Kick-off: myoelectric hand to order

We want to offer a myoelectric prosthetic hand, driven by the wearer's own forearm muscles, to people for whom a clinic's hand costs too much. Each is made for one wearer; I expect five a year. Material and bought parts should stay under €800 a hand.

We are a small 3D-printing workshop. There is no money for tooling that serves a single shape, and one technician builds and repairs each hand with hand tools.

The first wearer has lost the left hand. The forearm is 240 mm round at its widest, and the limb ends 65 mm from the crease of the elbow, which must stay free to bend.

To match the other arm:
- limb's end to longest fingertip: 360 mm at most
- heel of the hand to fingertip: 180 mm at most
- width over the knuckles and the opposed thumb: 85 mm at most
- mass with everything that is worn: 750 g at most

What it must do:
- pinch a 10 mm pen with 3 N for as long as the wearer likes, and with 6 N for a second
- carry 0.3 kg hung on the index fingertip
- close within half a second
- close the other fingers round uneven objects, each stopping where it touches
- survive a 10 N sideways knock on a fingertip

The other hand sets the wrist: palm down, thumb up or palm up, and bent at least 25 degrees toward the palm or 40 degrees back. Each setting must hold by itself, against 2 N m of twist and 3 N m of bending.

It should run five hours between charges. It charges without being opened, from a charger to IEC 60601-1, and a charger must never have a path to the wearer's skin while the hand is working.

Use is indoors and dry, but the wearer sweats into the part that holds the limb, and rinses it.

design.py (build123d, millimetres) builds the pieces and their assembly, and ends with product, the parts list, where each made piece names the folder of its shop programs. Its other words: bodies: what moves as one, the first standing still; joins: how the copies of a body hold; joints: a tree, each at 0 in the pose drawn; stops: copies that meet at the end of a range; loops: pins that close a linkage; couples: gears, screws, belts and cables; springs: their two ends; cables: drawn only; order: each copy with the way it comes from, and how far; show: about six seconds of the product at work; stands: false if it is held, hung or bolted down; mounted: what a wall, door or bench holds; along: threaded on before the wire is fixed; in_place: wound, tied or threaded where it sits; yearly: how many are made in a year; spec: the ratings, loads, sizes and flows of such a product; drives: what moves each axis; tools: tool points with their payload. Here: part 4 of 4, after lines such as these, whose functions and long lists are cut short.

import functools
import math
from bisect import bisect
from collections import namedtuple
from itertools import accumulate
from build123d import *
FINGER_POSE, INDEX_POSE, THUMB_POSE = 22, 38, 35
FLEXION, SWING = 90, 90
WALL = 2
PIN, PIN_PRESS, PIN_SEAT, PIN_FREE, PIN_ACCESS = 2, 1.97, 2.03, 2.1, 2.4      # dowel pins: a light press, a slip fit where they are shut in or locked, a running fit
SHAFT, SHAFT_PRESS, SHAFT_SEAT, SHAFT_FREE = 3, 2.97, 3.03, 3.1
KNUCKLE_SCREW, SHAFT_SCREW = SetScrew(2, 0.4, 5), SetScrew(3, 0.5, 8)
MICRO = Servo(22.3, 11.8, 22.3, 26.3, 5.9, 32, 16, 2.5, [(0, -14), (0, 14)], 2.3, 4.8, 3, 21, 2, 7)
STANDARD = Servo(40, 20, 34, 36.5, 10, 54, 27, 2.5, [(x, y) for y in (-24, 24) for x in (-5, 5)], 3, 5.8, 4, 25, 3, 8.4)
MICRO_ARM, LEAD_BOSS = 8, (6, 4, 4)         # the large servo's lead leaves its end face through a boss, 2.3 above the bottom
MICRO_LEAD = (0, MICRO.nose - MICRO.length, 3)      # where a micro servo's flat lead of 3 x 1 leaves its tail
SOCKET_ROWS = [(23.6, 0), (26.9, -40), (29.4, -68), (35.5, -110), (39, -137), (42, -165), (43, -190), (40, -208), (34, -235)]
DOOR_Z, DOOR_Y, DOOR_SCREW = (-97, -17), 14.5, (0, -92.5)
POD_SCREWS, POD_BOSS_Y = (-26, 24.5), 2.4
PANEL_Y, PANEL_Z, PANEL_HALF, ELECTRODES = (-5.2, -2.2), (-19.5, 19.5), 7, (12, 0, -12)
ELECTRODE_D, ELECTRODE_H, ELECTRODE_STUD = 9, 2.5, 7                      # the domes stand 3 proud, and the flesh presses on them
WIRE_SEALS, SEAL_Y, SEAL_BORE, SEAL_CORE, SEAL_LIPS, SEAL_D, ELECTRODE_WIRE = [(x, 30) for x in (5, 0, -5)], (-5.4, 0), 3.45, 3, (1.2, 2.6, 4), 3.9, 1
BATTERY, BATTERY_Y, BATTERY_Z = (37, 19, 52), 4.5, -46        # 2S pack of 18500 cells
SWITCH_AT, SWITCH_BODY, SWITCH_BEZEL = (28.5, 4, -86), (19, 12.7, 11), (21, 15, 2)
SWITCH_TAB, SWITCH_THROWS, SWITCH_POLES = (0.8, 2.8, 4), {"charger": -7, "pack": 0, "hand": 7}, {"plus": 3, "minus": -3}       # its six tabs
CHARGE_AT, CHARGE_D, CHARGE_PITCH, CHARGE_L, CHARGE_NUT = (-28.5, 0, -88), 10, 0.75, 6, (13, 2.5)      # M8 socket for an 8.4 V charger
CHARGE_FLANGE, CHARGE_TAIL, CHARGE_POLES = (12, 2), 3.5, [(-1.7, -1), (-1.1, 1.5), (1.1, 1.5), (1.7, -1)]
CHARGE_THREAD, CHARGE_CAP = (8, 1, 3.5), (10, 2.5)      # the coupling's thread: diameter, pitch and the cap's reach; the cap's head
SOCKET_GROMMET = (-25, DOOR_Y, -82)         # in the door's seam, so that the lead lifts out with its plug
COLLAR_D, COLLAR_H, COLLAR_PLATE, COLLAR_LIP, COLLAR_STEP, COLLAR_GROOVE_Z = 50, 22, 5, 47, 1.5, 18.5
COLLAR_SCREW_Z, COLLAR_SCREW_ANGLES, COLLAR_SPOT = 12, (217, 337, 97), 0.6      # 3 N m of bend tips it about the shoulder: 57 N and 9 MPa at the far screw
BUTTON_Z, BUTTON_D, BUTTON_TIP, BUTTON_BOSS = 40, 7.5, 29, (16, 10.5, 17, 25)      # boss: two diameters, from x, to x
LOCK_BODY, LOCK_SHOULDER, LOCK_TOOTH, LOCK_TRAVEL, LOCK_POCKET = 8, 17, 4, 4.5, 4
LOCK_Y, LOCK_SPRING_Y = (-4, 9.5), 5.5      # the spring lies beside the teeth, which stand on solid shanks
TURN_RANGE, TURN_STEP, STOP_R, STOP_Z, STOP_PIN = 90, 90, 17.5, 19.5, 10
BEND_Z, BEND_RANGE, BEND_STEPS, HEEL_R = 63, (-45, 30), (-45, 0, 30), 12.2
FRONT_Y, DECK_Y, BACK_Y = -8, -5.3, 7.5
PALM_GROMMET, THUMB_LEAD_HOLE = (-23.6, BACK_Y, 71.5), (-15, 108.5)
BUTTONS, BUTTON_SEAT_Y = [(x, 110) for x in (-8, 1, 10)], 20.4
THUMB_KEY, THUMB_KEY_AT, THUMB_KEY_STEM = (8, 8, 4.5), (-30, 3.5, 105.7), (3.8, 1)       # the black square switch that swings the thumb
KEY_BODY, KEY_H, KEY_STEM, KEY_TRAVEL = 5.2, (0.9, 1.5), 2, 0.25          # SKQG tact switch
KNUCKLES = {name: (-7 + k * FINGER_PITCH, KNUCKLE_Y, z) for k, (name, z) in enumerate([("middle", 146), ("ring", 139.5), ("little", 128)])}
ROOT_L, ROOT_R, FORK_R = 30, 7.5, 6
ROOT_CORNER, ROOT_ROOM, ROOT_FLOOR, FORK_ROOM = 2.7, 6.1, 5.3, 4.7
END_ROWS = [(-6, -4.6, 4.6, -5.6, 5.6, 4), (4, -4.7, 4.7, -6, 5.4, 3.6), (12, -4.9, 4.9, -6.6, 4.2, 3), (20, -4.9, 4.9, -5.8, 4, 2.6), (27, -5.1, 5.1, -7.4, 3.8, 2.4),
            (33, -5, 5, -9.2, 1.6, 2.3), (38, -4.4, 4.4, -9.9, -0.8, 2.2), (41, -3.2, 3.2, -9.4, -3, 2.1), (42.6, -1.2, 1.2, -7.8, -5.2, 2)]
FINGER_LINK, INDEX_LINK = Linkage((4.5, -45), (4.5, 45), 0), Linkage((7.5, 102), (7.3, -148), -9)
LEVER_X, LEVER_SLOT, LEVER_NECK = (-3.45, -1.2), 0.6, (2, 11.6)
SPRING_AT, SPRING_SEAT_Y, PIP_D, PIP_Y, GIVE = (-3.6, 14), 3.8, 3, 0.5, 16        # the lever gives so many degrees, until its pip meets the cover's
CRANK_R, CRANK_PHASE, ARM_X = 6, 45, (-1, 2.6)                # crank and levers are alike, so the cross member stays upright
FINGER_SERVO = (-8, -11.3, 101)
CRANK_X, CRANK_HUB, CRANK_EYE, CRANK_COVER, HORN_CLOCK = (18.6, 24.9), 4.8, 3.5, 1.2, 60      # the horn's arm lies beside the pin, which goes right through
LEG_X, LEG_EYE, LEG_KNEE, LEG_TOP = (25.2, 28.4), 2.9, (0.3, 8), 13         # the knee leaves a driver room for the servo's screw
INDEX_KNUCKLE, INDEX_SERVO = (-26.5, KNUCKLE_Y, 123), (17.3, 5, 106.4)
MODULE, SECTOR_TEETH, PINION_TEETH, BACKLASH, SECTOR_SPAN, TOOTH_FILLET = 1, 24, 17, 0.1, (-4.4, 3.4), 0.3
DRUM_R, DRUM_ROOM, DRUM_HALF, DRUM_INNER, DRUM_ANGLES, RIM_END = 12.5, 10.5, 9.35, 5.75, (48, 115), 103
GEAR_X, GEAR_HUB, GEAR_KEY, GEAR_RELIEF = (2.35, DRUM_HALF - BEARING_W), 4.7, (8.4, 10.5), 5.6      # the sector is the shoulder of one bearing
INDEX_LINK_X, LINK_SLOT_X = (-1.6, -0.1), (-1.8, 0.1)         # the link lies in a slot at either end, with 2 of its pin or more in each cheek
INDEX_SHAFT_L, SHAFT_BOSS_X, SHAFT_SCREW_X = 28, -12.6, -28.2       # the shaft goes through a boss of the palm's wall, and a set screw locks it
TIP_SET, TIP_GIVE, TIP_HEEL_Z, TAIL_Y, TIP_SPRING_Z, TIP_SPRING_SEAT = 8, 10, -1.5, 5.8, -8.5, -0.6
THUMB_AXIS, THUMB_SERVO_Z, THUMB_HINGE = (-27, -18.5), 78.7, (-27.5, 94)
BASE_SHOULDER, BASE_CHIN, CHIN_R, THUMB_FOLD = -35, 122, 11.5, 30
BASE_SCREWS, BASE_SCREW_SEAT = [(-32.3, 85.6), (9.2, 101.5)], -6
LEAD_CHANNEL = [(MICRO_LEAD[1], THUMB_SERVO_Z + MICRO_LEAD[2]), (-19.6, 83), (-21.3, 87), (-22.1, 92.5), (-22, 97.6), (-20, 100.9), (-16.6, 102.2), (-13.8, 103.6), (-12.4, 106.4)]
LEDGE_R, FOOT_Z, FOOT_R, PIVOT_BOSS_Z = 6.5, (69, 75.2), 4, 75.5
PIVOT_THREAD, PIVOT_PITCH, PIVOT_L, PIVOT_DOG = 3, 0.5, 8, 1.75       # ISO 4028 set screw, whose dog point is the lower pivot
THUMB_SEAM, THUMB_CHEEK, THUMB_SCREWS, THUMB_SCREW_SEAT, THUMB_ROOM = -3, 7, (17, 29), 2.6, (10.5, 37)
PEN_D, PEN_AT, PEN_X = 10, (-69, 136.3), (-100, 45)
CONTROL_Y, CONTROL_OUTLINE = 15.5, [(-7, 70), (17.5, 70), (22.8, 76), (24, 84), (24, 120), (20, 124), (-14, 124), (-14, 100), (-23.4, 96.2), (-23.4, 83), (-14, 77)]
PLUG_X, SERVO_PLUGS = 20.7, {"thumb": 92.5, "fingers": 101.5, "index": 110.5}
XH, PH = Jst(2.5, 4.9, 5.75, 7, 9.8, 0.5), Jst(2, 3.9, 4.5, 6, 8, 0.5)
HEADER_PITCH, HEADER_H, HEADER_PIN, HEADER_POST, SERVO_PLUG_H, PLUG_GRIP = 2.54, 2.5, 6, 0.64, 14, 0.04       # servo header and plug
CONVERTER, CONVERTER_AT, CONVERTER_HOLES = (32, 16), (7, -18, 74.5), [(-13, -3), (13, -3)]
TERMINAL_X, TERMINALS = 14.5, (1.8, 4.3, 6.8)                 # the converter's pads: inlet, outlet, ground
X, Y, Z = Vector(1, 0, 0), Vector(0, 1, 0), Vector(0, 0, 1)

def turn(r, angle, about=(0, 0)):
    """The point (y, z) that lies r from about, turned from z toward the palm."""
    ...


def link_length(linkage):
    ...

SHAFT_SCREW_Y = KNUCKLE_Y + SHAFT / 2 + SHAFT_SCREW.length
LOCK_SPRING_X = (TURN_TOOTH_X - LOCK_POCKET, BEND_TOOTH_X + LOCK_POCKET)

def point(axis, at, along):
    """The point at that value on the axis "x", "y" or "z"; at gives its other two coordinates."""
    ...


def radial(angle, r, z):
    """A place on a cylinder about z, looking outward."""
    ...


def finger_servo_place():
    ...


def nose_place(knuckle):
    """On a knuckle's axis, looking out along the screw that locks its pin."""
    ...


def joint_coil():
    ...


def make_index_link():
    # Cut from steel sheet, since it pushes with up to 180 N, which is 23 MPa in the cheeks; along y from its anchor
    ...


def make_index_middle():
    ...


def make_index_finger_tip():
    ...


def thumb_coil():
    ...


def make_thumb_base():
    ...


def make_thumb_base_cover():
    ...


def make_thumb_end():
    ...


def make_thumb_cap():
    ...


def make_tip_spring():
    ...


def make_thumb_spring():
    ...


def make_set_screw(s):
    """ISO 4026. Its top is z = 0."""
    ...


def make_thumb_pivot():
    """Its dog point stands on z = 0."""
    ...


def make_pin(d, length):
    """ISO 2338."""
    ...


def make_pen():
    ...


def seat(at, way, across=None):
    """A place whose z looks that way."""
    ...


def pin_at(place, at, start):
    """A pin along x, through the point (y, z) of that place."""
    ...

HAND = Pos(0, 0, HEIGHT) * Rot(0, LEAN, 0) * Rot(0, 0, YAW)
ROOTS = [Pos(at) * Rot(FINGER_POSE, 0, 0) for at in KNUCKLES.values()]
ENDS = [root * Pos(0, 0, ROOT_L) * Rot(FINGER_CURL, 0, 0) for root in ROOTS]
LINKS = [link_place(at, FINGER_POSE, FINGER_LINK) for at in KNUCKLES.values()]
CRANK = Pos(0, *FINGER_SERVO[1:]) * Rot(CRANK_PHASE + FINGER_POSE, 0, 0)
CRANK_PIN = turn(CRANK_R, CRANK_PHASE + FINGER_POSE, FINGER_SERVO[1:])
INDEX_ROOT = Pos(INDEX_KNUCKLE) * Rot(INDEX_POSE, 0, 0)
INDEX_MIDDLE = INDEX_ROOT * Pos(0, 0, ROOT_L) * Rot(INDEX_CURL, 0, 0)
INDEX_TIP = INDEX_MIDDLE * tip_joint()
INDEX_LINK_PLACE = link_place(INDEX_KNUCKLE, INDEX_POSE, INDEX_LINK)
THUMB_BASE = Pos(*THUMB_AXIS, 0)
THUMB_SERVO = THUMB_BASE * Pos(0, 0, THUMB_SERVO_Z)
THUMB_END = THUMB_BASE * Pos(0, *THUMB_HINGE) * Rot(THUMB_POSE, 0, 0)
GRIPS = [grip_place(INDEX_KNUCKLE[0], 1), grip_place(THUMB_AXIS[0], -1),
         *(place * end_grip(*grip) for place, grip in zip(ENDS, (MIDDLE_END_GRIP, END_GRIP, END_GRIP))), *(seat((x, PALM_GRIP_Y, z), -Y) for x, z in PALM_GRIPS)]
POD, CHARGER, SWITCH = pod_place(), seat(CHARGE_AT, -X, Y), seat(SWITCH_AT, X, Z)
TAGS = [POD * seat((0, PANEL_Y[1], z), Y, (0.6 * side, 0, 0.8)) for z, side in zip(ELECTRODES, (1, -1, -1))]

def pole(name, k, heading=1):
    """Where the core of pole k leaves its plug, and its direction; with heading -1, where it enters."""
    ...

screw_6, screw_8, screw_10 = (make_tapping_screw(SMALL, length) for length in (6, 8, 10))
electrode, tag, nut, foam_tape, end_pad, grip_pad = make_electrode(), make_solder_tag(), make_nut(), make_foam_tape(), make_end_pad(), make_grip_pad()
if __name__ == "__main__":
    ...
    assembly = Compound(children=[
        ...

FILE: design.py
        HAND * pin_at(INDEX_ROOT, (0, 0), -DRUM_HALF) * make_pin(SHAFT, INDEX_SHAFT_L),  # Index shaft-1
        HAND * seat((SHAFT_SCREW_X, SHAFT_SCREW_Y, INDEX_KNUCKLE[2]), Y) * make_set_screw(SHAFT_SCREW),  # Shaft screw-1
        HAND * INDEX_LINK_PLACE * seat((INDEX_LINK_X[0], 0, 0), X, Y) * make_index_link(),  # Index link-1
        HAND * INDEX_MIDDLE * make_index_middle(),  # Index middle-1
        HAND * INDEX_TIP * make_index_finger_tip(),  # Index finger tip-1
        HAND * pin_at(INDEX_TIP, (0, 0), -5) * make_pin(PIN, 10),  # Tip pin-1
        HAND * INDEX_TIP * seat((0, TIP_SPRING_SEAT, TIP_SPRING_Z), Y) * make_tip_spring(),  # Tip spring-1
        HAND * THUMB_BASE * make_thumb_base(),  # Thumb base-1
        HAND * THUMB_BASE * make_thumb_base_cover(),  # Thumb base cover-1
        *[HAND * THUMB_BASE * seat((BASE_SCREW_SEAT, *at), -X) * screw_10 for at in BASE_SCREWS],  # Thumb base screw
        HAND * THUMB_BASE * Pos(0, 0, FOOT_Z[1] + 0.1) * make_thumb_pivot(),  # Thumb pivot-1
        HAND * THUMB_END * make_thumb_end(),  # Thumb end-1
        HAND * THUMB_END * make_thumb_cap(),  # Thumb cap-1
        *[HAND * THUMB_END * seat((0, THUMB_SEAM + THUMB_SCREW_SEAT, z), Y) * screw_6 for z in THUMB_SCREWS],  # Thumb cap screw
        HAND * pin_at(THUMB_END, (0, 0), -11) * make_pin(SHAFT, 22),  # Thumb hinge pin-1
        HAND * THUMB_BASE * Pos(0, *THUMB_HINGE) * make_thumb_spring(),  # Thumb spring-1
        *[HAND * place * grip_pad for place in GRIPS],  # Grip pad
        HAND * seat((PEN_X[0], *PEN_AT), X, Y) * make_pen(),  # Pen-1
    ])


def at(p, place=Location()):
    """A point of the hand, or of a place on it, in the product's frame."""
    return list((HAND * place * Pos(p)).position)


def way(v, place=Location()):
    return list((HAND * place * Pos(Vector(v).normalized())).position - (HAND * place).position)


def copies(name, *numbers):
    return [f"{name}-{k}" for k in numbers]


def made(name, material, finish, **more):
    return {name: {"folder": name.lower().replace(" ", "_"), "material": material, "finish": finish, **more}}


def bought(name, *pieces, **more):
    return {piece: {"bought": name, **more} for piece in pieces}


def hinge(name, on, moves, place, axis=X, **more):
    return {"name": name, "type": "hinge", "on": on, "moves": moves, "at": at((0, 0, 0), place), "axis": way(axis), **more}


def slide(name, on, p, axis, travel, **more):
    return {"name": name, "type": "slide", "on": on, "moves": name, "at": at(p), "axis": way(axis), "range": [0, travel], **more}


def loop(a, b, place):
    return {"between": [a, b], "at": at((0, 0, 0), place), "axis": way(X)}


def put(what, side=None, travel=30, place=Location()):
    """A step of the assembly: one copy or several, and the side of the hand, or of a place on it, from which they come."""
    step = {"put": [what] if isinstance(what, str) else what}
    return step if side is None else {**step, "from": way(side, place), "travel": travel}


def put_by(what, *moves):
    """A step with several straight moves, from the place outward."""
    return {"put": [what], "path": [[round(c * Vector(move).length, 3) for c in way(move)] for move in moves]}


def hook_in(what, top, angle):
    """A hatch goes in by its tongue, and is swung shut."""
    edge = SOCKET_ROWS[0][0] - top / 13
    return {**put_by(what, (0, *turn(5, 180 + angle)), (0, 30, 0)), "turn": {"at": at((0, edge, top)), "axis": way(X), "angle": angle}}


def group(name, *steps):
    return {"group": name, "steps": list(steps)}


def lead(d, finish, *runs):
    """A cable. Each run is a body and points on it; a point may carry its direction as three more numbers."""
    stops = [(name, p) for name, *points in runs for p in points]
    spots = [Vector(p[:3]) for _, p in stops]
    heading = lambda k: (spots[min(k + 1, len(spots) - 1)] - spots[k]).normalized() + (spots[k] - spots[k - 1]).normalized()
    return {"d": d, "finish": finish, "through": [[name, at(p[:3]), way(p[3:] or heading(k))] for k, (name, p) in enumerate(stops)]}


def spring_tips(c, place):
    return [at((x, *turn(length, angle, turn(c.r, angle + side))), place) for x, angle, side, length in ((c.x, c.first, -90, c.legs[0]), (c.far, c.second, 90, c.legs[1]))]


def output_thread(s):
    return [{"male": False, "d": s.screw, "pitch": {2: 0.4, 3: 0.5}[s.screw], "from": [0, 0, s.top + s.spline_h], "to": [0, 0, s.top - 3]}]


def flat_lead(d, finishes, pitch, *runs, fanned=False, laid=0):
    """Three cores side by side, which fan out along z into their plug; if fanned, at their start too. At so many first points they are laid along x."""
    path = lead(d, None, *runs)["through"]
    headings, across = [Vector(heading).normalized() for *_, heading in path], Vector(way(Z))
    sides = [across * pitch]
    for later, earlier in zip(headings[::-1], headings[-2::-1]):
        across -= (earlier + later) * (across.dot(earlier) / (1 + earlier.dot(later)))
        sides.insert(0, across * d)
    sides[:laid] = [Vector(way(X)) * math.copysign(d, sides[laid].dot(Vector(way(X))))] * laid
    if fanned:
        sides[0] = sides[-1]
    return [{"d": d, "finish": finish, "through": [[on, list(Vector(spot) + side * k), heading] for (on, spot, heading), side in zip(path, sides)]} for k, finish in zip((-1, 0, 1), finishes)]


def servo_lead(name, *runs, laid=0):
    """Ground, supply and pulse, to a header of the control board."""
    z, end = SERVO_PLUGS[name], CONTROL_Y - HEADER_H - SERVO_PLUG_H
    return flat_lead(SERVO_WIRE, ("#4a2c1a plastic", "red plastic", "orange plastic"), HEADER_PITCH, *runs, ("palm", (PLUG_X + 4, end - 4, z, -1, 0, 0), (PLUG_X, end, z, 0, 1, 0)), laid=laid)


def arm_lead(k, d, finish, side, rise, hanging):
    """The core for pole k of the lead between the two boards. side and rise: where it lies in the grommets."""
    (gx, gy, gz), (px, py, pz), start, end = SOCKET_GROMMET, PALM_GROMMET, pole("hand", k), pole("arm", k, -1)
    hanging = [(x + 0.87 * side, y - 0.5 * side, z) for x, y, z in hanging]
    return lead(d, finish,
                ("socket", start, (start[0] - 3, 10 + side, gz + 3 + rise), *((x, gy + side, gz + rise, -1, 0, 0) for x in (gx + 6, gx - 2)), *hanging[:-3]),
                ("palm", *hanging[-3:], *((x, py + side, pz + rise, 1, 0, 0) for x in (px - 1.5, px + 5.5)), (-15.6 + side / 2, 4.4, pz + 0.2 + rise), (-17.8 + side, 0.4 + rise, 75),
                 (-19 + side, -2.6 + rise, 81, 0, 0, 1), (end[0], -1.5, end[2] - 3), end))


def electrode_lead(k):
    """From a solder tag, under the cover and through its seal, to the amplifier. The middle electrode is the reference, on pole 1."""
    tag, (x, z), end = TAGS[k] * Pos(7, 0, 0.5), WIRE_SEALS[k], pole("electrodes", (2, 1, 3)[k], -1)
    lane, inward = (5, -4.6, -6.6)[k], -POD.y_axis.direction
    on_pod = [(lane, 1.2, ELECTRODES[k] + 9), (lane, 2.6, POD_SCREWS[1] + 1), ((lane + x) / 2, 2.2, z - 1.1)]
    return lead(ELECTRODE_WIRE, "grey plastic", ("socket", (*tag.position, *tag.z_axis.direction), *(tuple((POD * Pos(p)).position) for p in on_pod),
                                                 *((*(POD * Pos(x, y, z)).position, *inward) for y in SEAL_Y[::-1]),
                                                 (x / 2 - 4, 22, -104.5), (-5.5 - 1.4 * k, 12, -98), (end[0] + 1.2 * (1 - k), 4, end[2] - 2), end))


def switch_tab(throw, side, heading=1):
    """Where a wire leaves a tab of the power switch, and its direction; with heading -1, where it arrives."""
    return (*(SWITCH * Pos(SWITCH_THROWS[throw], SWITCH_POLES[side], -SWITCH_BODY[2] - SWITCH_TAB[2])).position, -heading, 0, 0)


def finger_steps(k, name):
    root, end, nose = ROOTS[k - 1], FINGER_ENDS[k - 1], nose_place(KNUCKLES[name])
    return [put(LEVERS[k - 1], Z, 20), put(f"Lever pin-{k}", X, 15),
            group(name, put(end), put(f"Grip pad-{k + 2}", Z, 10, GRIPS[k + 1]), put(f"Joint spring-{k}", -Z, 15, ENDS[k - 1]), put(f"Finger link-{k}", (0, -0.5, -1), 15, root), put(f"Link pin-{k}", X, 15),
                  put(f"Finger root-{k}", (0, 1, -1), 30, root), put(f"Joint pin-{k}", X, 20)),
            put(f"@{name}", Z, 40, root), put(f"Knuckle pin-{k}", X, 25), put(f"Knuckle screw-{k}", Z, 15, nose), put(f"Anchor pin-{k}", X, 20),
            put(f"Finger spring-{k}", -Y, 15, root), put(f"Root cover-{k}", -Y, 12, root), put(f"Root cover screw-{k}", X, 15)]


FROSTED, POLISHED, NYLON = "#cccab8 translucent plastic", "#c4c1a4 clear plastic", "#d8d6c6 plastic"
SKIN = "#e2ab84 paint"
WIRE, SERVO_WIRE, CORES = 1.3, 1, {"plus": "red plastic", "minus": "black plastic"}
SUPPLY_LOOP = [(-36, 12, -85), (-42, -2, -91), (-42, -21, -82), (-27, -25, -53), (-26.5, -18, -35), (-29, -10, -19), (-31, -2, -3), (-31.5, 2.5, 14), (-28.8, 5, 27), (-28.9, 8, 40), (-29.5, 8, 51), (-30.2, 7, 64)]
SIGNAL_LOOP = [(-35, 11, -83), (-41, -4, -95), (-32, -29, -92), (-14, -37, -66), (-12.5, -35, -43), (-17, -31, -13), (-23, -28, 4), (-29.5, -24, 20), (-33, -18, 33), (-37.5, -9, 49), (-38, -2, 60), (-34, 4, 69)]
THUMB_LEAD = [tuple((THUMB_BASE * Pos(-0.1 * k, *p)).position) for k, p in enumerate(LEAD_CHANNEL)]
FINGERS = list(enumerate(KNUCKLES, 1))
LEVERS = ["Drive lever-1", "Slotted lever-1", "Slotted lever-2"]
FINGER_ENDS = ["Middle finger end-1", "Finger end-1", "Finger end-2"]
LEVER_PINS = [place * Pos(LEVER_X[1], *turn(CRANK_R, CRANK_PHASE)) for place in ROOTS]
THUMB_SPRING_TIPS = spring_tips(thumb_coil(), THUMB_BASE * Pos(0, *THUMB_HINGE))
JOINT_SPRING_TIPS = [spring_tips(joint_coil(), place * Pos(0, 0, ROOT_L)) for place in ROOTS]
LOCKED, SPRUNG = {"wrist rotation": 0, "wrist bend": 0}, {f"{name} give": 0 for name in KNUCKLES}       # what the locks and the finger springs hold
CONTROL_PAIRS = [("Three-pole", 1), ("Four-pole", 1), ("Thumb lead", 1)]
SENSOR_PAIRS = [("Two-pole", 1), ("Five-pole", 1), ("Four-pole", 2), ("Electrode", 1)]
CONTROL_SOCKETS = [*copies("Servo header", 1, 2, 3), *(f"{name} socket-{k}" for name, k in CONTROL_PAIRS)]
CONTROL_LEADS = [*copies("Servo plug", 1, 2, 3), *(f"{name} plug-{k}" for name, k in CONTROL_PAIRS)]
SENSOR_SOCKETS, SENSOR_LEADS = ([f"{name} {half}-{k}" for name, k in SENSOR_PAIRS] for half in ("socket", "plug"))
PINCH = 14                                  # newtons between index and thumb at the large servo's stall; it squeezes with 7, and holds 3.5
LARGE_SERVO = "standard servo 40 x 20 x 37, 5 V, 1.2 N m at 1.6 A, metal gears, with potentiometer"
MICRO_SERVO = "micro servo 22.3 x 11.8 x 26.3, 5 V, 0.18 N m, metal gears 320:1, with potentiometer"
TACT_SWITCH = "tact switch SKQG 5.2 x 5.2 x 1.5, 3.4 N"

product = {
    "name": "Myoelectric prosthetic hand",
    "yearly": 5,
    "pieces": {
        **{name: piece for title in ("Palm frame", "Back cover", "Button cap", "Wrist housing", "Wrist cap", "Bend lock", "Turn lock", "Finger root", "Root cover", "Finger end",
                                     "Middle finger end", "Index root", "Index middle", "Index finger tip", "Thumb base", "Thumb base cover", "Thumb end", "Thumb cap")
           for name, piece in made(title, "resin", FROSTED).items()},
        **{name: piece for title in ("Wrist spindle", "Wrist rotor", "Crank", "Cross member", "Drive lever", "Slotted lever", "Finger link")
           for name, piece in made(title, "PA12", NYLON).items()},
        **made("Palm cover", "resin", POLISHED),
        **made("Index pinion", "brass C260", "brass"), **made("Index sector", "stainless steel 304", "stainless steel"), **made("Index link", "stainless steel 304", "stainless steel"),
        **made("Collar", "resin", "#e9dcd8 plastic"),
        **made("Socket", "PA12", SKIN), **made("Battery door", "PA12", SKIN), **made("Electrode cover", "PA12", SKIN),
        **made("Control board", "FR4", "black"), **made("Amplifier board", "FR4", "green"),
        **made("Finger spring", "spring steel", "steel"), **made("Thumb spring", "spring steel", "steel", flexible=True), **made("Joint spring", "spring steel", "steel", flexible=True),
        **made("Lock spring", "stainless spring steel 301", "stainless steel"), **made("Tip spring", "spring steel", "steel"),
        **bought(LARGE_SERVO, "Index servo", finish="black plastic", grams=55),
        **bought(LARGE_SERVO, "Index servo output", finish="brass", grams=1.1, threads=output_thread(STANDARD)),
        **bought(MICRO_SERVO, "Micro servo", finish="black plastic", grams=11.4),
        **bought(MICRO_SERVO, "Micro servo output", finish="brass", grams=0.6, threads=output_thread(MICRO)),
        **bought("servo horn, single arm, 21 teeth", "Micro horn", finish="black plastic", material="PA6", grams=0.2),
        **bought("step-down converter module 7.2 V to 5 V 3 A", "Converter", finish="#2a5a9a plastic", grams=5),
        **bought("Li-ion battery pack 7.2 V 2 Ah with protection and thermistor", "Battery", finish="#1f3f7a plastic", grams=76),
        **bought("self-adhesive foam pad 14 x 30 x 4", "Foam pad", finish="dark grey foam", material="foam", grams=0.2),
        **bought("self-adhesive foam tape 8 x 1.5", "Foam tape", "End pad", finish="dark grey foam", material="foam", grams=0.05),
        **bought("snap-in rocker switch 19 x 13, two-pole changeover (DPDT), 250 V 6 A", "Power switch", finish="black plastic", material="PA6", grams=3.5),
        **bought(TACT_SWITCH, "Tact switch", finish="steel", grams=0.08), **bought(TACT_SWITCH, "Tact switch stem", finish="brass", grams=0.02),
        **bought("tact switch 8 x 8 x 5.5, 2 N", "Thumb switch", finish="black plastic", grams=0.4), **bought("tact switch 8 x 8 x 5.5, 2 N", "Thumb switch stem", finish="black plastic", grams=0.06),
        **bought("servo header 3 x 2.54", "Servo header", finish="black plastic", grams=0.2), **bought("servo plug 3 x 2.54", "Servo plug", finish="black plastic", grams=0.4),
        **bought("JST XH socket, 2 poles, 3 A", "Two-pole socket", finish="white plastic", grams=0.3), **bought("JST XH plug, 2 poles, 3 A", "Two-pole plug", finish="white plastic", grams=0.2),
        **bought("JST XH socket, 3 poles, 3 A", "Three-pole socket", finish="white plastic", grams=0.4), **bought("JST XH plug, 3 poles, 3 A", "Three-pole plug", finish="white plastic", grams=0.3),
        **bought("JST XH socket, 4 poles, 3 A", "Four-pole socket", finish="white plastic", grams=0.5), **bought("JST XH plug, 4 poles, 3 A", "Four-pole plug", finish="white plastic", grams=0.4),
        **bought("JST XH socket, 5 poles, 3 A", "Five-pole socket", finish="white plastic", grams=0.6), **bought("JST XH plug, 5 poles, 3 A", "Five-pole plug", finish="white plastic", grams=0.5),
        **bought("JST PH socket, 2 poles", "Thumb lead socket", finish="white plastic", grams=0.2), **bought("JST PH plug, 2 poles", "Thumb lead plug", finish="white plastic", grams=0.1),
        **bought("JST PH socket, 3 poles", "Electrode socket", finish="white plastic", grams=0.2), **bought("JST PH plug, 3 poles", "Electrode plug", finish="white plastic", grams=0.1),
        **bought("M8 panel socket, 4 poles, 3 A, for an 8.4 V 1 A charger to IEC 60601-1", "Charging socket", finish="nickel", material="brass C360", grams=4,
                 threads=[{"male": True, "d": CHARGE_D, "pitch": CHARGE_PITCH, "from": [0, 0, -WALL], "to": [0, 0, CHARGE_L]},
                          {"male": False, "d": CHARGE_THREAD[0], "pitch": CHARGE_THREAD[1], "from": [0, 0, CHARGE_L], "to": [0, 0, 0]}]),
        **bought("screw cap for an M8 socket, IP67", "Charging socket cap", finish="black plastic", material="PA6", grams=0.3,
                 threads=[{"male": True, "d": CHARGE_THREAD[0], "pitch": CHARGE_THREAD[1], "from": [0, 0, 0], "to": [0, 0, -CHARGE_THREAD[2]]}]),
        **bought("panel nut M10 x 0.75", "Charging socket nut", finish="nickel", material="brass C360", grams=1.4,
                 threads=[{"male": False, "d": CHARGE_D, "pitch": CHARGE_PITCH, "from": [0, 0, 0], "to": [0, 0, CHARGE_NUT[1]]}]),
        **bought("self-adhesive silicone pad 8 x 1.5", "Grip pad", finish="#cccab8 translucent plastic", material="silicone", grams=0.1),
        **bought("dry EMG electrode 9 mm with M3 stud", "Electrode", finish="stainless steel", material="stainless steel 316", grams=1.4,
                 threads=[{"male": True, "d": 3, "pitch": 0.5, "from": [0, 0, 0], "to": [0, 0, ELECTRODE_STUD]}]),
        **bought("toothed solder tag M3", "Solder tag", finish="brass", material="brass C260", grams=0.2),
        **bought("ISO4032 M3", "Electrode nut"), **bought("ORING 3x1.5", "Electrode seal", material="silicone"),
        **bought("single wire seal, silicone, for a wire of 1 in a bore of 3.45", "Wire seal", finish="yellow rubber", material="silicone", grams=0.05),
        **bought("rubber grommet 3.6 x 5.6, for a wall of 2", "Grommet", finish="black rubber", material="rubber", grams=0.1),
        **bought("cable tie 2.5 x 100", "Cable tie", finish="white plastic", material="PA6", grams=0.1),
        **bought("ball bearing MR83 ZZ 3 x 8 x 3", "Bearing inner ring", "Bearing outer ring", finish="steel", material="bearing steel 100Cr6", grams=0.33),
        **bought("TAPPING 2x6", "Root cover screw", finish="blackened steel"),
        **bought("TAPPING 2x6", "Door screw", "Board screw", "Converter screw", "Electrode cover screw", "Thumb cap screw"),
        **bought("ISO4026 M2x5", "Knuckle screw"), **bought("ISO4026 M3x8", "Shaft screw"),
        **bought("TAPPING 2x8", "Collar screw", "Wrist screw", finish="blackened steel"), **bought("TAPPING 2x10", "Thumb base screw", finish="blackened steel"),
        **bought("TAPPING 2x8", "Palm cover screw", "Back cover screw", "Micro servo screw"),
        **bought("TAPPING 2.6x8", "Index servo screw"), **bought("TAPPING 2.6x12", "Spindle screw", "Rotor screw"),
        # these five have a nylon locking patch; a ball-end key reaches the thumb's horn screw past the index
        **bought("ISO7045 M2x6", "Horn screw"), **bought("ISO7045 M2x5", "Sector screw"), **bought("ISO4762 M2x6", "Thumb horn screw"),
        **bought("pan-head screw with collar DIN 967 M3 x 6", "Pinion screw", finish="zinc steel", material="mild steel S235", grams=0.8,
                 threads=[{"male": True, "d": STANDARD.screw, "pitch": 0.5, "from": [0, 0, 0], "to": [0, 0, -6]}]),
        **bought("set screw with dog point ISO 4028 M3 x 8", "Thumb pivot", finish="stainless steel", material="stainless steel 304", grams=0.3,
                 threads=[{"male": True, "d": PIVOT_THREAD, "pitch": PIVOT_PITCH, "from": [0, 0, PIVOT_DOG - PIVOT_L], "to": [0, 0, 0]}]),
        **bought("ISO2338 2x6", "Lever pin", "Anchor pin"), **bought("ISO2338 2x8", "Link pin"), **bought("ISO2338 2x10", "Tip pin"),
        **bought("ISO2338 2x14", "Joint pin"), **bought("hardened dowel pin ISO 8734 2 x 16", "Knuckle pin", finish="steel", material="bearing steel 100Cr6", grams=0.4),
        **bought("ISO2338 3x10", "Stop pin", "Crank pin"), **bought("ISO2338 3x18", "Wrist pivot"), **bought("ISO2338 3x22", "Thumb hinge pin"),
        # it slides through the bearings, and takes grease for the sector
        **bought("hardened and ground shaft 3 g6 x 28", "Index shaft", finish="steel", material="bearing steel 100Cr6", grams=1.55),
        **bought("ballpoint pen 145 x 10", "Pen", finish="white plastic", material="ABS", grams=11, prop=True),
    },
    "bodies": {
        "socket": ["Socket-1"],
        "wrist": ["Wrist housing-1", "Wrist cap-1", *copies("Wrist screw", 1, 2), "Stop pin-1", "Lock spring-1"],
        "turn lock": ["Turn lock-1"],
        "bend lock": ["Bend lock-1"],
        "palm": ["Palm frame-1", "Palm cover-1", "Back cover-1", "Wrist rotor-1", "Wrist pivot-1", "Control board-1", "Converter-1", "Grommet-2", "Cable tie-2", "Index servo-1", "Index shaft-1", "Shaft screw-1",
                 "Micro servo-1", "Micro servo output-2", "Micro horn-2", "Thumb horn screw-1", "Thumb pivot-1", "Thumb switch-1", *CONTROL_SOCKETS, *CONTROL_LEADS,
                 *(c for name in ("Converter screw", "Micro servo screw", "Bearing inner ring", "Rotor screw") for c in copies(name, 1, 2)),
                 *(c for name in ("Knuckle pin", "Knuckle screw", "Tact switch", "Index servo screw") for c in copies(name, 1, 2, 3)),
                 *(c for name in ("Palm cover screw", "Board screw", "Anchor pin") for c in copies(name, 1, 2, 3, 4)), *copies("Back cover screw", 1, 2, 3, 4, 5), *copies("Grip pad", 6, 7)],
        **{f"button {k}": [f"Button cap-{k}", f"Tact switch stem-{k}"] for k in (1, 2, 3)},
        "thumb button": ["Thumb switch stem-1"],
        "pinion": ["Index pinion-1", "Index servo output-1", "Pinion screw-1"],
        "index root": ["Index root-1", "Index sector-1", "Sector screw-1", *copies("Bearing outer ring", 1, 2), "Root cover-4", "Root cover screw-4", "Joint pin-4"],
        "index link": ["Index link-1"],
        "index middle": ["Index middle-1", "Link pin-4", "Tip spring-1"],
        "index tip": ["Index finger tip-1", "Tip pin-1", "Grip pad-1"],
        "crank": ["Crank-1", "Micro servo output-1", "Micro horn-1", "Horn screw-1", "Crank pin-1"],
        "cross member": ["Cross member-1", *copies("Lever pin", 1, 2, 3)],
        **{f"{name} lever": [LEVERS[k - 1], f"Finger spring-{k}"] for k, name in FINGERS},
        **{f"{name} root": [f"Finger root-{k}", f"Root cover-{k}", f"Root cover screw-{k}", f"Joint pin-{k}", f"Joint spring-{k}"] for k, name in FINGERS},
        **{f"{name} link": [f"Finger link-{k}"] for k, name in FINGERS},
        **{f"{name} end": [FINGER_ENDS[k - 1], f"Link pin-{k}", f"Grip pad-{k + 2}"] for k, name in FINGERS},
        "thumb base": ["Thumb base-1", "Thumb base cover-1", *copies("Thumb base screw", 1, 2), "Micro servo-2", "Thumb spring-1"],
        "thumb end": ["Thumb end-1", "Thumb cap-1", "Thumb hinge pin-1", "Grip pad-2", *copies("Thumb cap screw", 1, 2)],
        "pen": ["Pen-1"],
    },
    "joins": [
        # No pivot is glued: its pin is lightly pressed, locked by a screw or shut in, and lies in a through hole, so that it can be pushed out again
        ["Thumb hinge pin-1", "Thumb end-1", "press"], ["Crank pin-1", "Crank-1", "press"], ["Tip pin-1", "Index finger tip-1", "press"], ["Joint pin-4", "Index root-1", "press"],
        ["Link pin-4", "Index middle-1", "press"],
        *([pin, "Palm frame-1", "press"] for pin in copies("Anchor pin", 1, 2, 3, 4)),
        *(join for k, _ in FINGERS for join in ([f"Lever pin-{k}", "Cross member-1", "press"], [f"Joint pin-{k}", f"Finger root-{k}", "press"])),
        ["Stop pin-1", "Wrist housing-1", "glue"], *([f"Bearing outer ring-{k}", "Index root-1", "glue"] for k in (1, 2)),
        ["Grip pad-1", "Index finger tip-1", "glue"], ["Grip pad-2", "Thumb end-1", "glue"],
        *([f"Grip pad-{k + 2}", FINGER_ENDS[k - 1], "glue"] for k, _ in FINGERS), *([pad, "Palm cover-1", "glue"] for pad in copies("Grip pad", 6, 7)),
        *([part, "Control board-1", "solder"] for part in (*copies("Tact switch", 1, 2, 3), *CONTROL_SOCKETS)),
        *([part, "Amplifier board-1", "solder"] for part in SENSOR_SOCKETS),
        *([plug, socket, "press"] for plug, socket in zip(CONTROL_LEADS + SENSOR_LEADS, CONTROL_SOCKETS + SENSOR_SOCKETS)),
        *([tape, "Battery-1", "glue"] for tape in (*copies("Foam tape", 1, 2), *copies("End pad", 1, 2))),
        ["Foam pad-1", "Battery door-1", "glue"], ["Thumb switch-1", "Palm frame-1", "glue"], ["Power switch-1", "Socket-1", "snap"],
        *([seal, "Socket-1", "press"] for seal in copies("Wire seal", 1, 2, 3)),
    ],

    "joints": [
        # each wrist axis locks at its middle and at both ends. It should hold 2 N m of twist and 3 N m of bend, but at 3 the ears' margin is too thin
        hinge("wrist rotation", "socket", "wrist", Pos(0, 0, COLLAR_H), Z, range=[-TURN_RANGE, TURN_RANGE], after={"turn lock": LOCK_TRAVEL}, holds_by=["Turn lock-1", "Wrist spindle-1"]),
        hinge("wrist bend", "wrist", "palm", Pos(0, 0, BEND_Z), range=list(BEND_RANGE), after={"bend lock": LOCK_TRAVEL}, holds_by=["Bend lock-1", "Wrist rotor-1"]),
        slide("turn lock", "wrist", (-LOCK_SHOULDER, 0, BUTTON_Z), X, LOCK_TRAVEL),
        slide("bend lock", "wrist", (LOCK_SHOULDER, 0, BUTTON_Z), -X, LOCK_TRAVEL),
        # a cap only rests on its switch's stem, with play under the cover; the two move as one body
        *(slide(f"button {k}", "palm", (x, BUTTON_SEAT_Y, z), -Y, KEY_TRAVEL, holds_by=[f"Tact switch stem-{k}", f"Tact switch-{k}"]) for k, (x, z) in enumerate(BUTTONS, 1)),
        slide("thumb button", "palm", THUMB_KEY_AT, X, KEY_TRAVEL, holds_by=["Thumb switch stem-1", "Thumb switch-1"]),
        # the index closes on the thumb, or fully once the thumb has swung aside; its sprung tip then settles on the thumb's base
        hinge("index knuckle", "palm", "index root", INDEX_ROOT, range=[-INDEX_POSE, FLEXION - INDEX_POSE], after={**LOCKED, "thumb swing": -SWING, "index tip": -TIP_GIVE}),
        hinge("index servo", "palm", "pinion", Pos(INDEX_KNUCKLE[0] + GEAR_X[1], *INDEX_SERVO[1:])),
        hinge("index middle joint", "index root", "index middle", INDEX_MIDDLE),
        hinge("index link", "palm", "index link", INDEX_LINK_PLACE),
        # the grip bends the tip back to its stop, and its spring returns it
        hinge("index tip", "index middle", "index tip", INDEX_TIP, range=[-TIP_GIVE, 0], holds_by="load"),
        hinge("fingers", "palm", "crank", Pos(CRANK_X[0], *FINGER_SERVO[1:]), range=[-FINGER_POSE, FLEXION - FINGER_POSE], after={**LOCKED, **SPRUNG}),
        *(joint for k, name in FINGERS for joint in (
            hinge(f"{name} knuckle", "palm", f"{name} lever", ROOTS[k - 1]),
            hinge(f"{name} give", f"{name} lever", f"{name} root", ROOTS[k - 1], range=[-GIVE, 0], after={**LOCKED, **{other: 0 for other in SPRUNG if other != f"{name} give"}, "fingers": 30}),
            hinge(f"{name} finger joint", f"{name} root", f"{name} end", ENDS[k - 1]),
            hinge(f"{name} link", "palm", f"{name} link", LINKS[k - 1]))),
        hinge("cross member", "middle lever", "cross member", LEVER_PINS[0]),
        hinge("thumb swing", "palm", "thumb base", THUMB_SERVO, Z, range=[-SWING, 0]),
        hinge("thumb hinge", "thumb base", "thumb end", THUMB_END, range=[-THUMB_FOLD, 0], after={"thumb swing": -60}),
        slide("pen", "thumb end", (THUMB_AXIS[0], *PEN_AT), -Y, 30, loose=True),
    ],
    "loops": [
        loop("index link", "index middle", INDEX_LINK_PLACE * Pos(0, 0, link_length(INDEX_LINK))),
        loop("cross member", "crank", Pos(LEG_X[0], *CRANK_PIN)),
        *({**loop(f"{name} lever", "cross member", LEVER_PINS[k - 1]), "type": "slot", "along": way(Z, CRANK)} for k, name in FINGERS[1:]),
        *(loop(f"{name} link", f"{name} end", LINKS[k - 1] * Pos(0, 0, link_length(FINGER_LINK))) for k, name in FINGERS),
    ],
    "couples": [{"follows": "index servo", "drive": "index knuckle", "ratio": -SECTOR_TEETH / PINION_TEETH, "between": ["Index pinion-1", "Index sector-1"]}],
    "stops": [{"joint": joint, "at": value, "between": pair} for joint, value, pair in [
        *(("wrist rotation", end, ["Stop pin-1", "Collar-1"]) for end in (-TURN_RANGE, TURN_RANGE)),
        *(("wrist bend", end, ["Palm frame-1", "Wrist housing-1"]) for end in BEND_RANGE),
        *(("turn lock", end, ["Turn lock-1", "Wrist spindle-1"]) for end in (0, LOCK_TRAVEL)),
        *(("bend lock", end, ["Bend lock-1", "Wrist rotor-1"]) for end in (0, LOCK_TRAVEL)),
        ("thumb button", KEY_TRAVEL, ["Thumb switch stem-1", "Thumb switch-1"]),
        *((f"button {k}", KEY_TRAVEL, [f"Tact switch stem-{k}", f"Tact switch-{k}"]) for k in (1, 2, 3)),
        *(stop for k, name in FINGERS for stop in ((f"{name} give", 0, [LEVERS[k - 1], f"Finger root-{k}"]), (f"{name} give", -GIVE, [LEVERS[k - 1], f"Root cover-{k}"]))),
        *(("index tip", end, ["Index finger tip-1", "Index middle-1"]) for end in (-TIP_GIVE, 0)),
        ("thumb hinge", 0, ["Thumb cap-1", "Thumb base-1"]), ("thumb hinge", -THUMB_FOLD, ["Thumb end-1", "Thumb base-1"])]],
    "springs": [
        {"copy": "Lock spring-1", "from": ["turn lock", at((LOCK_SPRING_X[0], LOCK_SPRING_Y, BUTTON_Z))], "to": ["bend lock", at((LOCK_SPRING_X[1], LOCK_SPRING_Y, BUTTON_Z))]},
        {"copy": "Tip spring-1", "from": ["index middle", at((0, TIP_SPRING_SEAT, TIP_SPRING_Z), INDEX_TIP)], "to": ["index tip", at((0, TAIL_Y, TIP_SPRING_Z), INDEX_TIP)]},
        *({"copy": f"Finger spring-{k}", "from": [f"{name} lever", at(point("y", SPRING_AT, SPRING_SEAT_Y), ROOTS[k - 1])], "to": [f"{name} root", at(point("y", SPRING_AT, -ROOT_FLOOR), ROOTS[k - 1])]}
          for k, name in FINGERS),
        *({"copy": f"Joint spring-{k}", "from": [f"{name} root", JOINT_SPRING_TIPS[k - 1][0]], "to": [f"{name} end", JOINT_SPRING_TIPS[k - 1][1]]} for k, name in FINGERS),
        {"copy": "Thumb spring-1", "from": ["thumb base", THUMB_SPRING_TIPS[0]], "to": ["thumb end", THUMB_SPRING_TIPS[1]]},
    ],
    # Peak is the servo's stall torque, at the index through 17:24 gears that lose a tenth. The index holds a grip on a quarter of it: 0.4 A, 0.5 W in the winding. It is rated at the third on which it holds a hung weight: 0.53 A, 0.9 W.
    # The micro servos close at half their stall current for a second, then keep that grip on a quarter, 0.2 W, helped by the friction of their gears. None has a brake.
    "drives": [
        {"joint": "index knuckle", "by": ["Index servo-1", "Index servo output-1"], "rated": 0.51, "peak": 1.52, "speed": 212},
        {"joint": "fingers", "by": ["Micro servo-1", "Micro servo output-1"], "rated": 0.09, "peak": 0.18, "speed": 500},
        {"joint": "thumb swing", "by": ["Micro servo-2", "Micro servo output-2"], "rated": 0.09, "peak": 0.18, "speed": 500},
    ],
    "tools": [{"on": "Index finger tip-1", "at": at((INDEX_KNUCKLE[0], PEN_AT[0], PEN_AT[1] + PEN_D / 2)), "payload_kg": 0.3}],
    # 7.2 V, 2.3 A peak: battery, resettable fuse on the amplifier board, power switch, white twin lead, control board, converter. The switch cuts all drives.
    # 8.4 V, 1 A, from a medically isolated charger: the switch throws both poles of the fused pack either to the hand or to the charging socket. So that socket is dead
    # while the hand runs, and a charger has no way to the hand or the skin. The pack's own protection reads its thermistor.
    # 5 V, 3 A: converter, control board, three servo leads. Each servo holds its driver and potentiometer, and takes pulses from the controller.
    # The controller measures each servo's current, limits it to half of stall and, after a second, to a quarter; the index gets a third when its potentiometer shows that a load pushes the finger back. It works out each winding's heat from that current
    # and the thermistor; its lamp warns at 45 C in the palm, and it rests the servos at 50.
    # Servo plugs have no key; the supply is their middle pin, so one that is turned round does no harm.
    # 3.3 V, 20 mA: a regulator on each board, for the controller with its four buttons and for the muscle amplifier.
    # Signal: three electrode leads to the amplifier. The green lead's core carries the envelope and its screen the envelope's zero; the controller takes their difference.
    # The leads in the palm lie in loops, so that the control board is plugged before it is laid on its posts; the arm's lead lifts out of both seams with its grommets.
    "cables": [
        *servo_lead("index", ("palm", (INDEX_SERVO[0] - 4.3, INDEX_SERVO[1], INDEX_SERVO[2] + STANDARD.nose + LEAD_BOSS[1], 0, 0, 1), (15.5, 7, 126), (22, 8.5, 127), (26.5, 9, 122), (29, 6, 115), (29, -1, 111.5, 0, -1, -0.2))),
        *servo_lead("fingers", ("palm", (*(finger_servo_place() * Pos(MICRO_LEAD)).position, 0, 0, -1), (0, -12.4, 78.2, 1, 0, 0), (12, -12.4, 78.2, 1, 0, 0), (19, -11, 84), (22, -5, 86.5), (25.2, 3, 89), (25, 11.5, 97), (26, 11.5, 107), (30, 5, 107.5),
                                (29, -1.5, 102.5, 0, -1, -0.3))),
        # the loop in front of the palm is what the thumb's swing draws out
        *servo_lead("thumb", ("thumb base", (*THUMB_LEAD[0], 0, -1, 0), *THUMB_LEAD[1:], (-28.6, -28.6, 110.4), (-25, -29.2, 112.6), (-20, -32.4, 110.4)),
                    ("palm", (-15.5, -33.5, 105.5), (-10.5, -31, 107), (-12, -27.5, 112), (-17, -23, 111.5), (-17, -17.5, 108.8), (-12.5, *THUMB_LEAD_HOLE, 1, 0.2, 0), (-9.6, -11.2, 104.5, 0, 0, -1), (-9.7, -10.5, 83, 0, 0, -1),
                     (-4, -10.4, 78, 1, 0, 0), (13, -10.2, 78, 1, 0, 0), (19.5, -8.8, 82), (23.5, -3, 84), (26.5, 2, 90), (27.5, 8.5, 97), (30.5, 4, 99), (29, -2, 93.5, 0, -1, -0.3)),
                    laid=len(THUMB_LEAD)),
        *flat_lead(WIRE, ("yellow plastic", "red plastic", "black plastic"), XH.pitch,
                   ("palm", (CONVERTER_AT[0] + TERMINAL_X, CONVERTER_AT[1] + 0.6, CONVERTER_AT[2] + TERMINALS[1], 0, 1, 0), (23, -14, 83), (26, -15, 88.5), (29.5, -13, 86), (29, -11, 80), (26, -6.5, 79), (24, -1, 80),
                    (20.4, 2, 82.3), pole("converter", 2, -1)), fanned=True),
        arm_lead(4, WIRE, "white plastic", 0.7, -0.5, SUPPLY_LOOP), arm_lead(3, WIRE, "white plastic", -0.7, -0.5, SUPPLY_LOOP),
        arm_lead(2, 0.6, "#1f9a78 plastic", 0, 0.8, SIGNAL_LOOP), arm_lead(1, WIRE, "#1f9a78 plastic", 0, 0.8, SIGNAL_LOOP),
        *(lead(0.8, "black plastic", ("palm", (THUMB_KEY_AT[0] - 0.6, BACK_Y, THUMB_KEY_AT[2] + 1 - 2 * k, 0, 1, 0), (-28.6, 9.6 + k, 111), (-27, 9.6 + k, 121), (-20, 9.6 + k, 127), (-8, 8 + k, 127.5),
                                      (3, 3 + k, 126), (5.6 + 2 * k, 2.5, 122), pole("thumb switch", k + 1, -1))) for k in (0, 1)),
        *(lead(WIRE, finish, ("socket", (pole("battery", k)[0], 11, BATTERY_Z - BATTERY[2] / 2, 0, 0, -1), pole("battery", k, -1))) for k, finish in enumerate(CORES.values(), 1)),
        *(lead(WIRE, CORES[side], ("socket", switch_tab(throw, side), *bow, pole("switch", k, -1)))
          for k, throw, side, *bow in ((1, "hand", "minus"), (2, "pack", "minus"), (4, "pack", "plus", (6, 3, -87.5)), (5, "hand", "plus", (4, 3.5, -81)))),
        *(lead(1, CORES[side], ("socket", (*(CHARGER * Pos(*cup, -WALL - CHARGE_FLANGE[1] - CHARGE_TAIL)).position, 1, 0, 0), (-6, cup[0], -94, 1, 0, 0), switch_tab("charger", side, -1)))
          for cup, side in ((CHARGE_POLES[0], "plus"), (CHARGE_POLES[-1], "minus"))),
        *(electrode_lead(k) for k in range(3)),
    ],
    "order": [
        put("Socket-1"),
        *(put_by(f"{name}-{k}", tuple(POD.y_axis.direction * -20), (0, 0, -120)) for k in (1, 2, 3) for name in ("Electrode seal", "Electrode")),
        # the wires are threaded out of the bay and through their seals before they are soldered to the tags
        put(copies("Wire seal", 1, 2, 3), Y, 15, POD),
        put(copies("Solder tag", 1, 2, 3), Y, 30, POD), put(copies("Electrode nut", 1, 2, 3), Y, 30, POD), put("Electrode cover-1", Y, 30, POD), put(copies("Electrode cover screw", 1, 2), Y, 30, POD),
        put("Power switch-1", X), put_by("Charging socket-1", (14, 0, 0), (0, 45, 0)), put("Charging socket nut-1", -X), put("Charging socket cap-1", -X),
        group("amplifier", put("Amplifier board-1"), put(SENSOR_SOCKETS, Y)),
        put_by("@amplifier", (0, 18, 0), (0, 0, 8), (0, 40, 0)), put(copies("Board screw", 5, 6, 7, 8), Y, 60), put(SENSOR_LEADS, Y, 50),
        put("Grommet-1", Y), {**put("Cable tie-1"), "in_place": "tied"},
        group("pack", put("Battery-1"), put(copies("Foam tape", 1, 2), -Y), put("End pad-1", -Z), put("End pad-2", Z)),
        put("@pack", Y, 50),
        group("door", put("Battery door-1"), put("Foam pad-1", -Y)),
        hook_in("@door", DOOR_Z[1], 12), put("Door screw-1", Y),
        group("wrist",
              put("Wrist housing-1"), put("Bend lock-1", -X, 50), put("Lock spring-1", -X, 40),
              group("crown", put("Wrist spindle-1"), put("Turn lock-1", Z)), put("@crown", -X, 40), put("Wrist cap-1", -X), put(copies("Wrist screw", 1, 2), -X), put("Stop pin-1", -Z), put("Collar-1", -Z), put(copies("Spindle screw", 1, 2, 3), -Z)),
        put("@wrist", Z), *(put(f"Collar screw-{k}", Z, 15, radial(angle, 0, 0)) for k, angle in enumerate(COLLAR_SCREW_ANGLES, 1)),
        put("Wrist rotor-1", Z), put("Wrist pivot-1", X),
        put("Palm frame-1", Z), put(copies("Rotor screw", 1, 2), -Y),
        group("index drive", put("Index servo-1"), put("Index servo output-1", -X), put("Index pinion-1", -X), put("Pinion screw-1", -X)),
        put("@index drive", Y, 40), put(copies("Index servo screw", 1, 2, 3), -X, 40),
        group("finger drive", put("Micro servo-1"), put("Micro servo output-1", X), put("Micro horn-1", X),
              group("crank", put("Crank-1"), put("Crank pin-1", X)), put("@crank", X), put("Horn screw-1", X), put("Cross member-1", X)),
        put("@finger drive", -Y), put(copies("Micro servo screw", 1, 2), X, 40),
        group("thumb",
              put("Thumb base-1"), put(["Micro servo-2", "Micro servo output-2"], -X), put("Thumb spring-1", -X), put("Thumb base cover-1", -X), put(copies("Thumb base screw", 1, 2), -X),
              put("Thumb end-1", Z, 30, THUMB_END), put("Thumb hinge pin-1", -X), put("Thumb cap-1", (0, -1, 0.3), 20, THUMB_END), put(copies("Thumb cap screw", 1, 2), Y, 15, THUMB_END),
              put("Grip pad-2", Z, 10), put("Micro horn-2", Z, 10)),
        put("@thumb", -Y, 40), put("Thumb pivot-1", -Z, 15), put_by("Thumb horn screw-1", (0, 0, 6.5), (0, -6, 0), (0, 0, 40)),
        *(step for k, name in FINGERS for step in finger_steps(k, name)),
        group("index",
              put("Index middle-1"), put("Tip spring-1", Y, 15, INDEX_TIP), put("Index finger tip-1", Z, 25, INDEX_TIP), put("Tip pin-1", -X), put("Grip pad-1", -Z, 10),
              put("Index link-1", -Z, 20, INDEX_LINK_PLACE), put("Link pin-4", X),
              group("index root", put("Index root-1"), put("Index sector-1", -Z, 30, INDEX_ROOT), put("Sector screw-1", X),
                    put(["Bearing outer ring-1", "Bearing inner ring-1"], -X), put(["Bearing outer ring-2", "Bearing inner ring-2"], X)),
              put("@index root", -Z, 45, INDEX_LINK_PLACE), put("Joint pin-4", -X), put("Root cover-4", -Y, 12, INDEX_ROOT), put("Root cover screw-4", X, 15)),
        put("@index", (0, -0.6, 0.8), 40), put("Index shaft-1", -X), put("Shaft screw-1", Y), put("Anchor pin-4", -X),
        put("Converter-1", -Y), put(copies("Converter screw", 1, 2), -Y),
        put("Palm cover-1", -Y, 15), put(copies("Palm cover screw", 1, 2, 3, 4), Y, 40), put(copies("Grip pad", 6, 7), -Y, 10),
        group("controller", put("Control board-1"), put(CONTROL_SOCKETS, -Y),
              *(put([f"Tact switch-{k}", f"Tact switch stem-{k}"], Y) for k in (1, 2, 3)), put(CONTROL_LEADS, -Y)),
        put("@controller", Y), put(copies("Board screw", 1, 2, 3, 4), Y), put("Grommet-2", Y), {**put("Cable tie-2"), "in_place": "tied"}, put(["Thumb switch-1", "Thumb switch stem-1"], -X),
        group("back", put("Back cover-1"), put(copies("Button cap", 1, 2, 3), -Y)),
        put("@back", Y), put(copies("Back cover screw", 1, 2, 3, 4, 5), Y),
        put("Pen-1", -Y),
    ],
    "show": [{"move": {**LOCKED, **SPRUNG, **move}, "seconds": seconds} for seconds, move in [
        (0.5, {"index knuckle": -15}),
        (0.4, {"pen": 30}),
        (1, {"index knuckle": -INDEX_POSE, "fingers": -FINGER_POSE, "thumb swing": -SWING}),
        (1, {"index knuckle": 30, "fingers": FLEXION - FINGER_POSE}),
        (0.7, {"index knuckle": -15, "fingers": 0, "turn lock": LOCK_TRAVEL, "bend lock": LOCK_TRAVEL}),
        (1, {"wrist rotation": -60, "wrist bend": -30}),
        (1, {"thumb swing": 0}),
        (0.4, {"turn lock": 0, "bend lock": 0, "pen": 0}),
        (0.5, {"index knuckle": 0})]],
    "stands": False,
    "mounted": ["Socket-1"],
    # The mean power and the run time are estimates. A fingertip bears a knock of 10 N from the side. In their own plane the three fingers
    # hold about 0.3 N each and press with 0.6 at their small servo's stall, and yield to more; the index and the thumb do the gripping.
    "spec": {"grams": 650, "volts": 7.2, "watts": 2.5, "run_hours": 5,
             "loads": [{"on": "Thumb end-1", "newtons": PINCH, "way": way(-Z), "at": at((0, 0, 0), GRIPS[1])},
                       {"on": "Index finger tip-1", "newtons": PINCH, "way": way(Z), "at": at((0, 0, 0), GRIPS[0])},
                       {"on": "Finger end-2", "newtons": 10, "way": way(X), "at": at((0, -5, END_ROWS[-3][0]), ENDS[2])},
                       {"joint": "wrist bend", "newton_metres": 3}, {"joint": "wrist rotation", "newton_metres": 2}]},
}
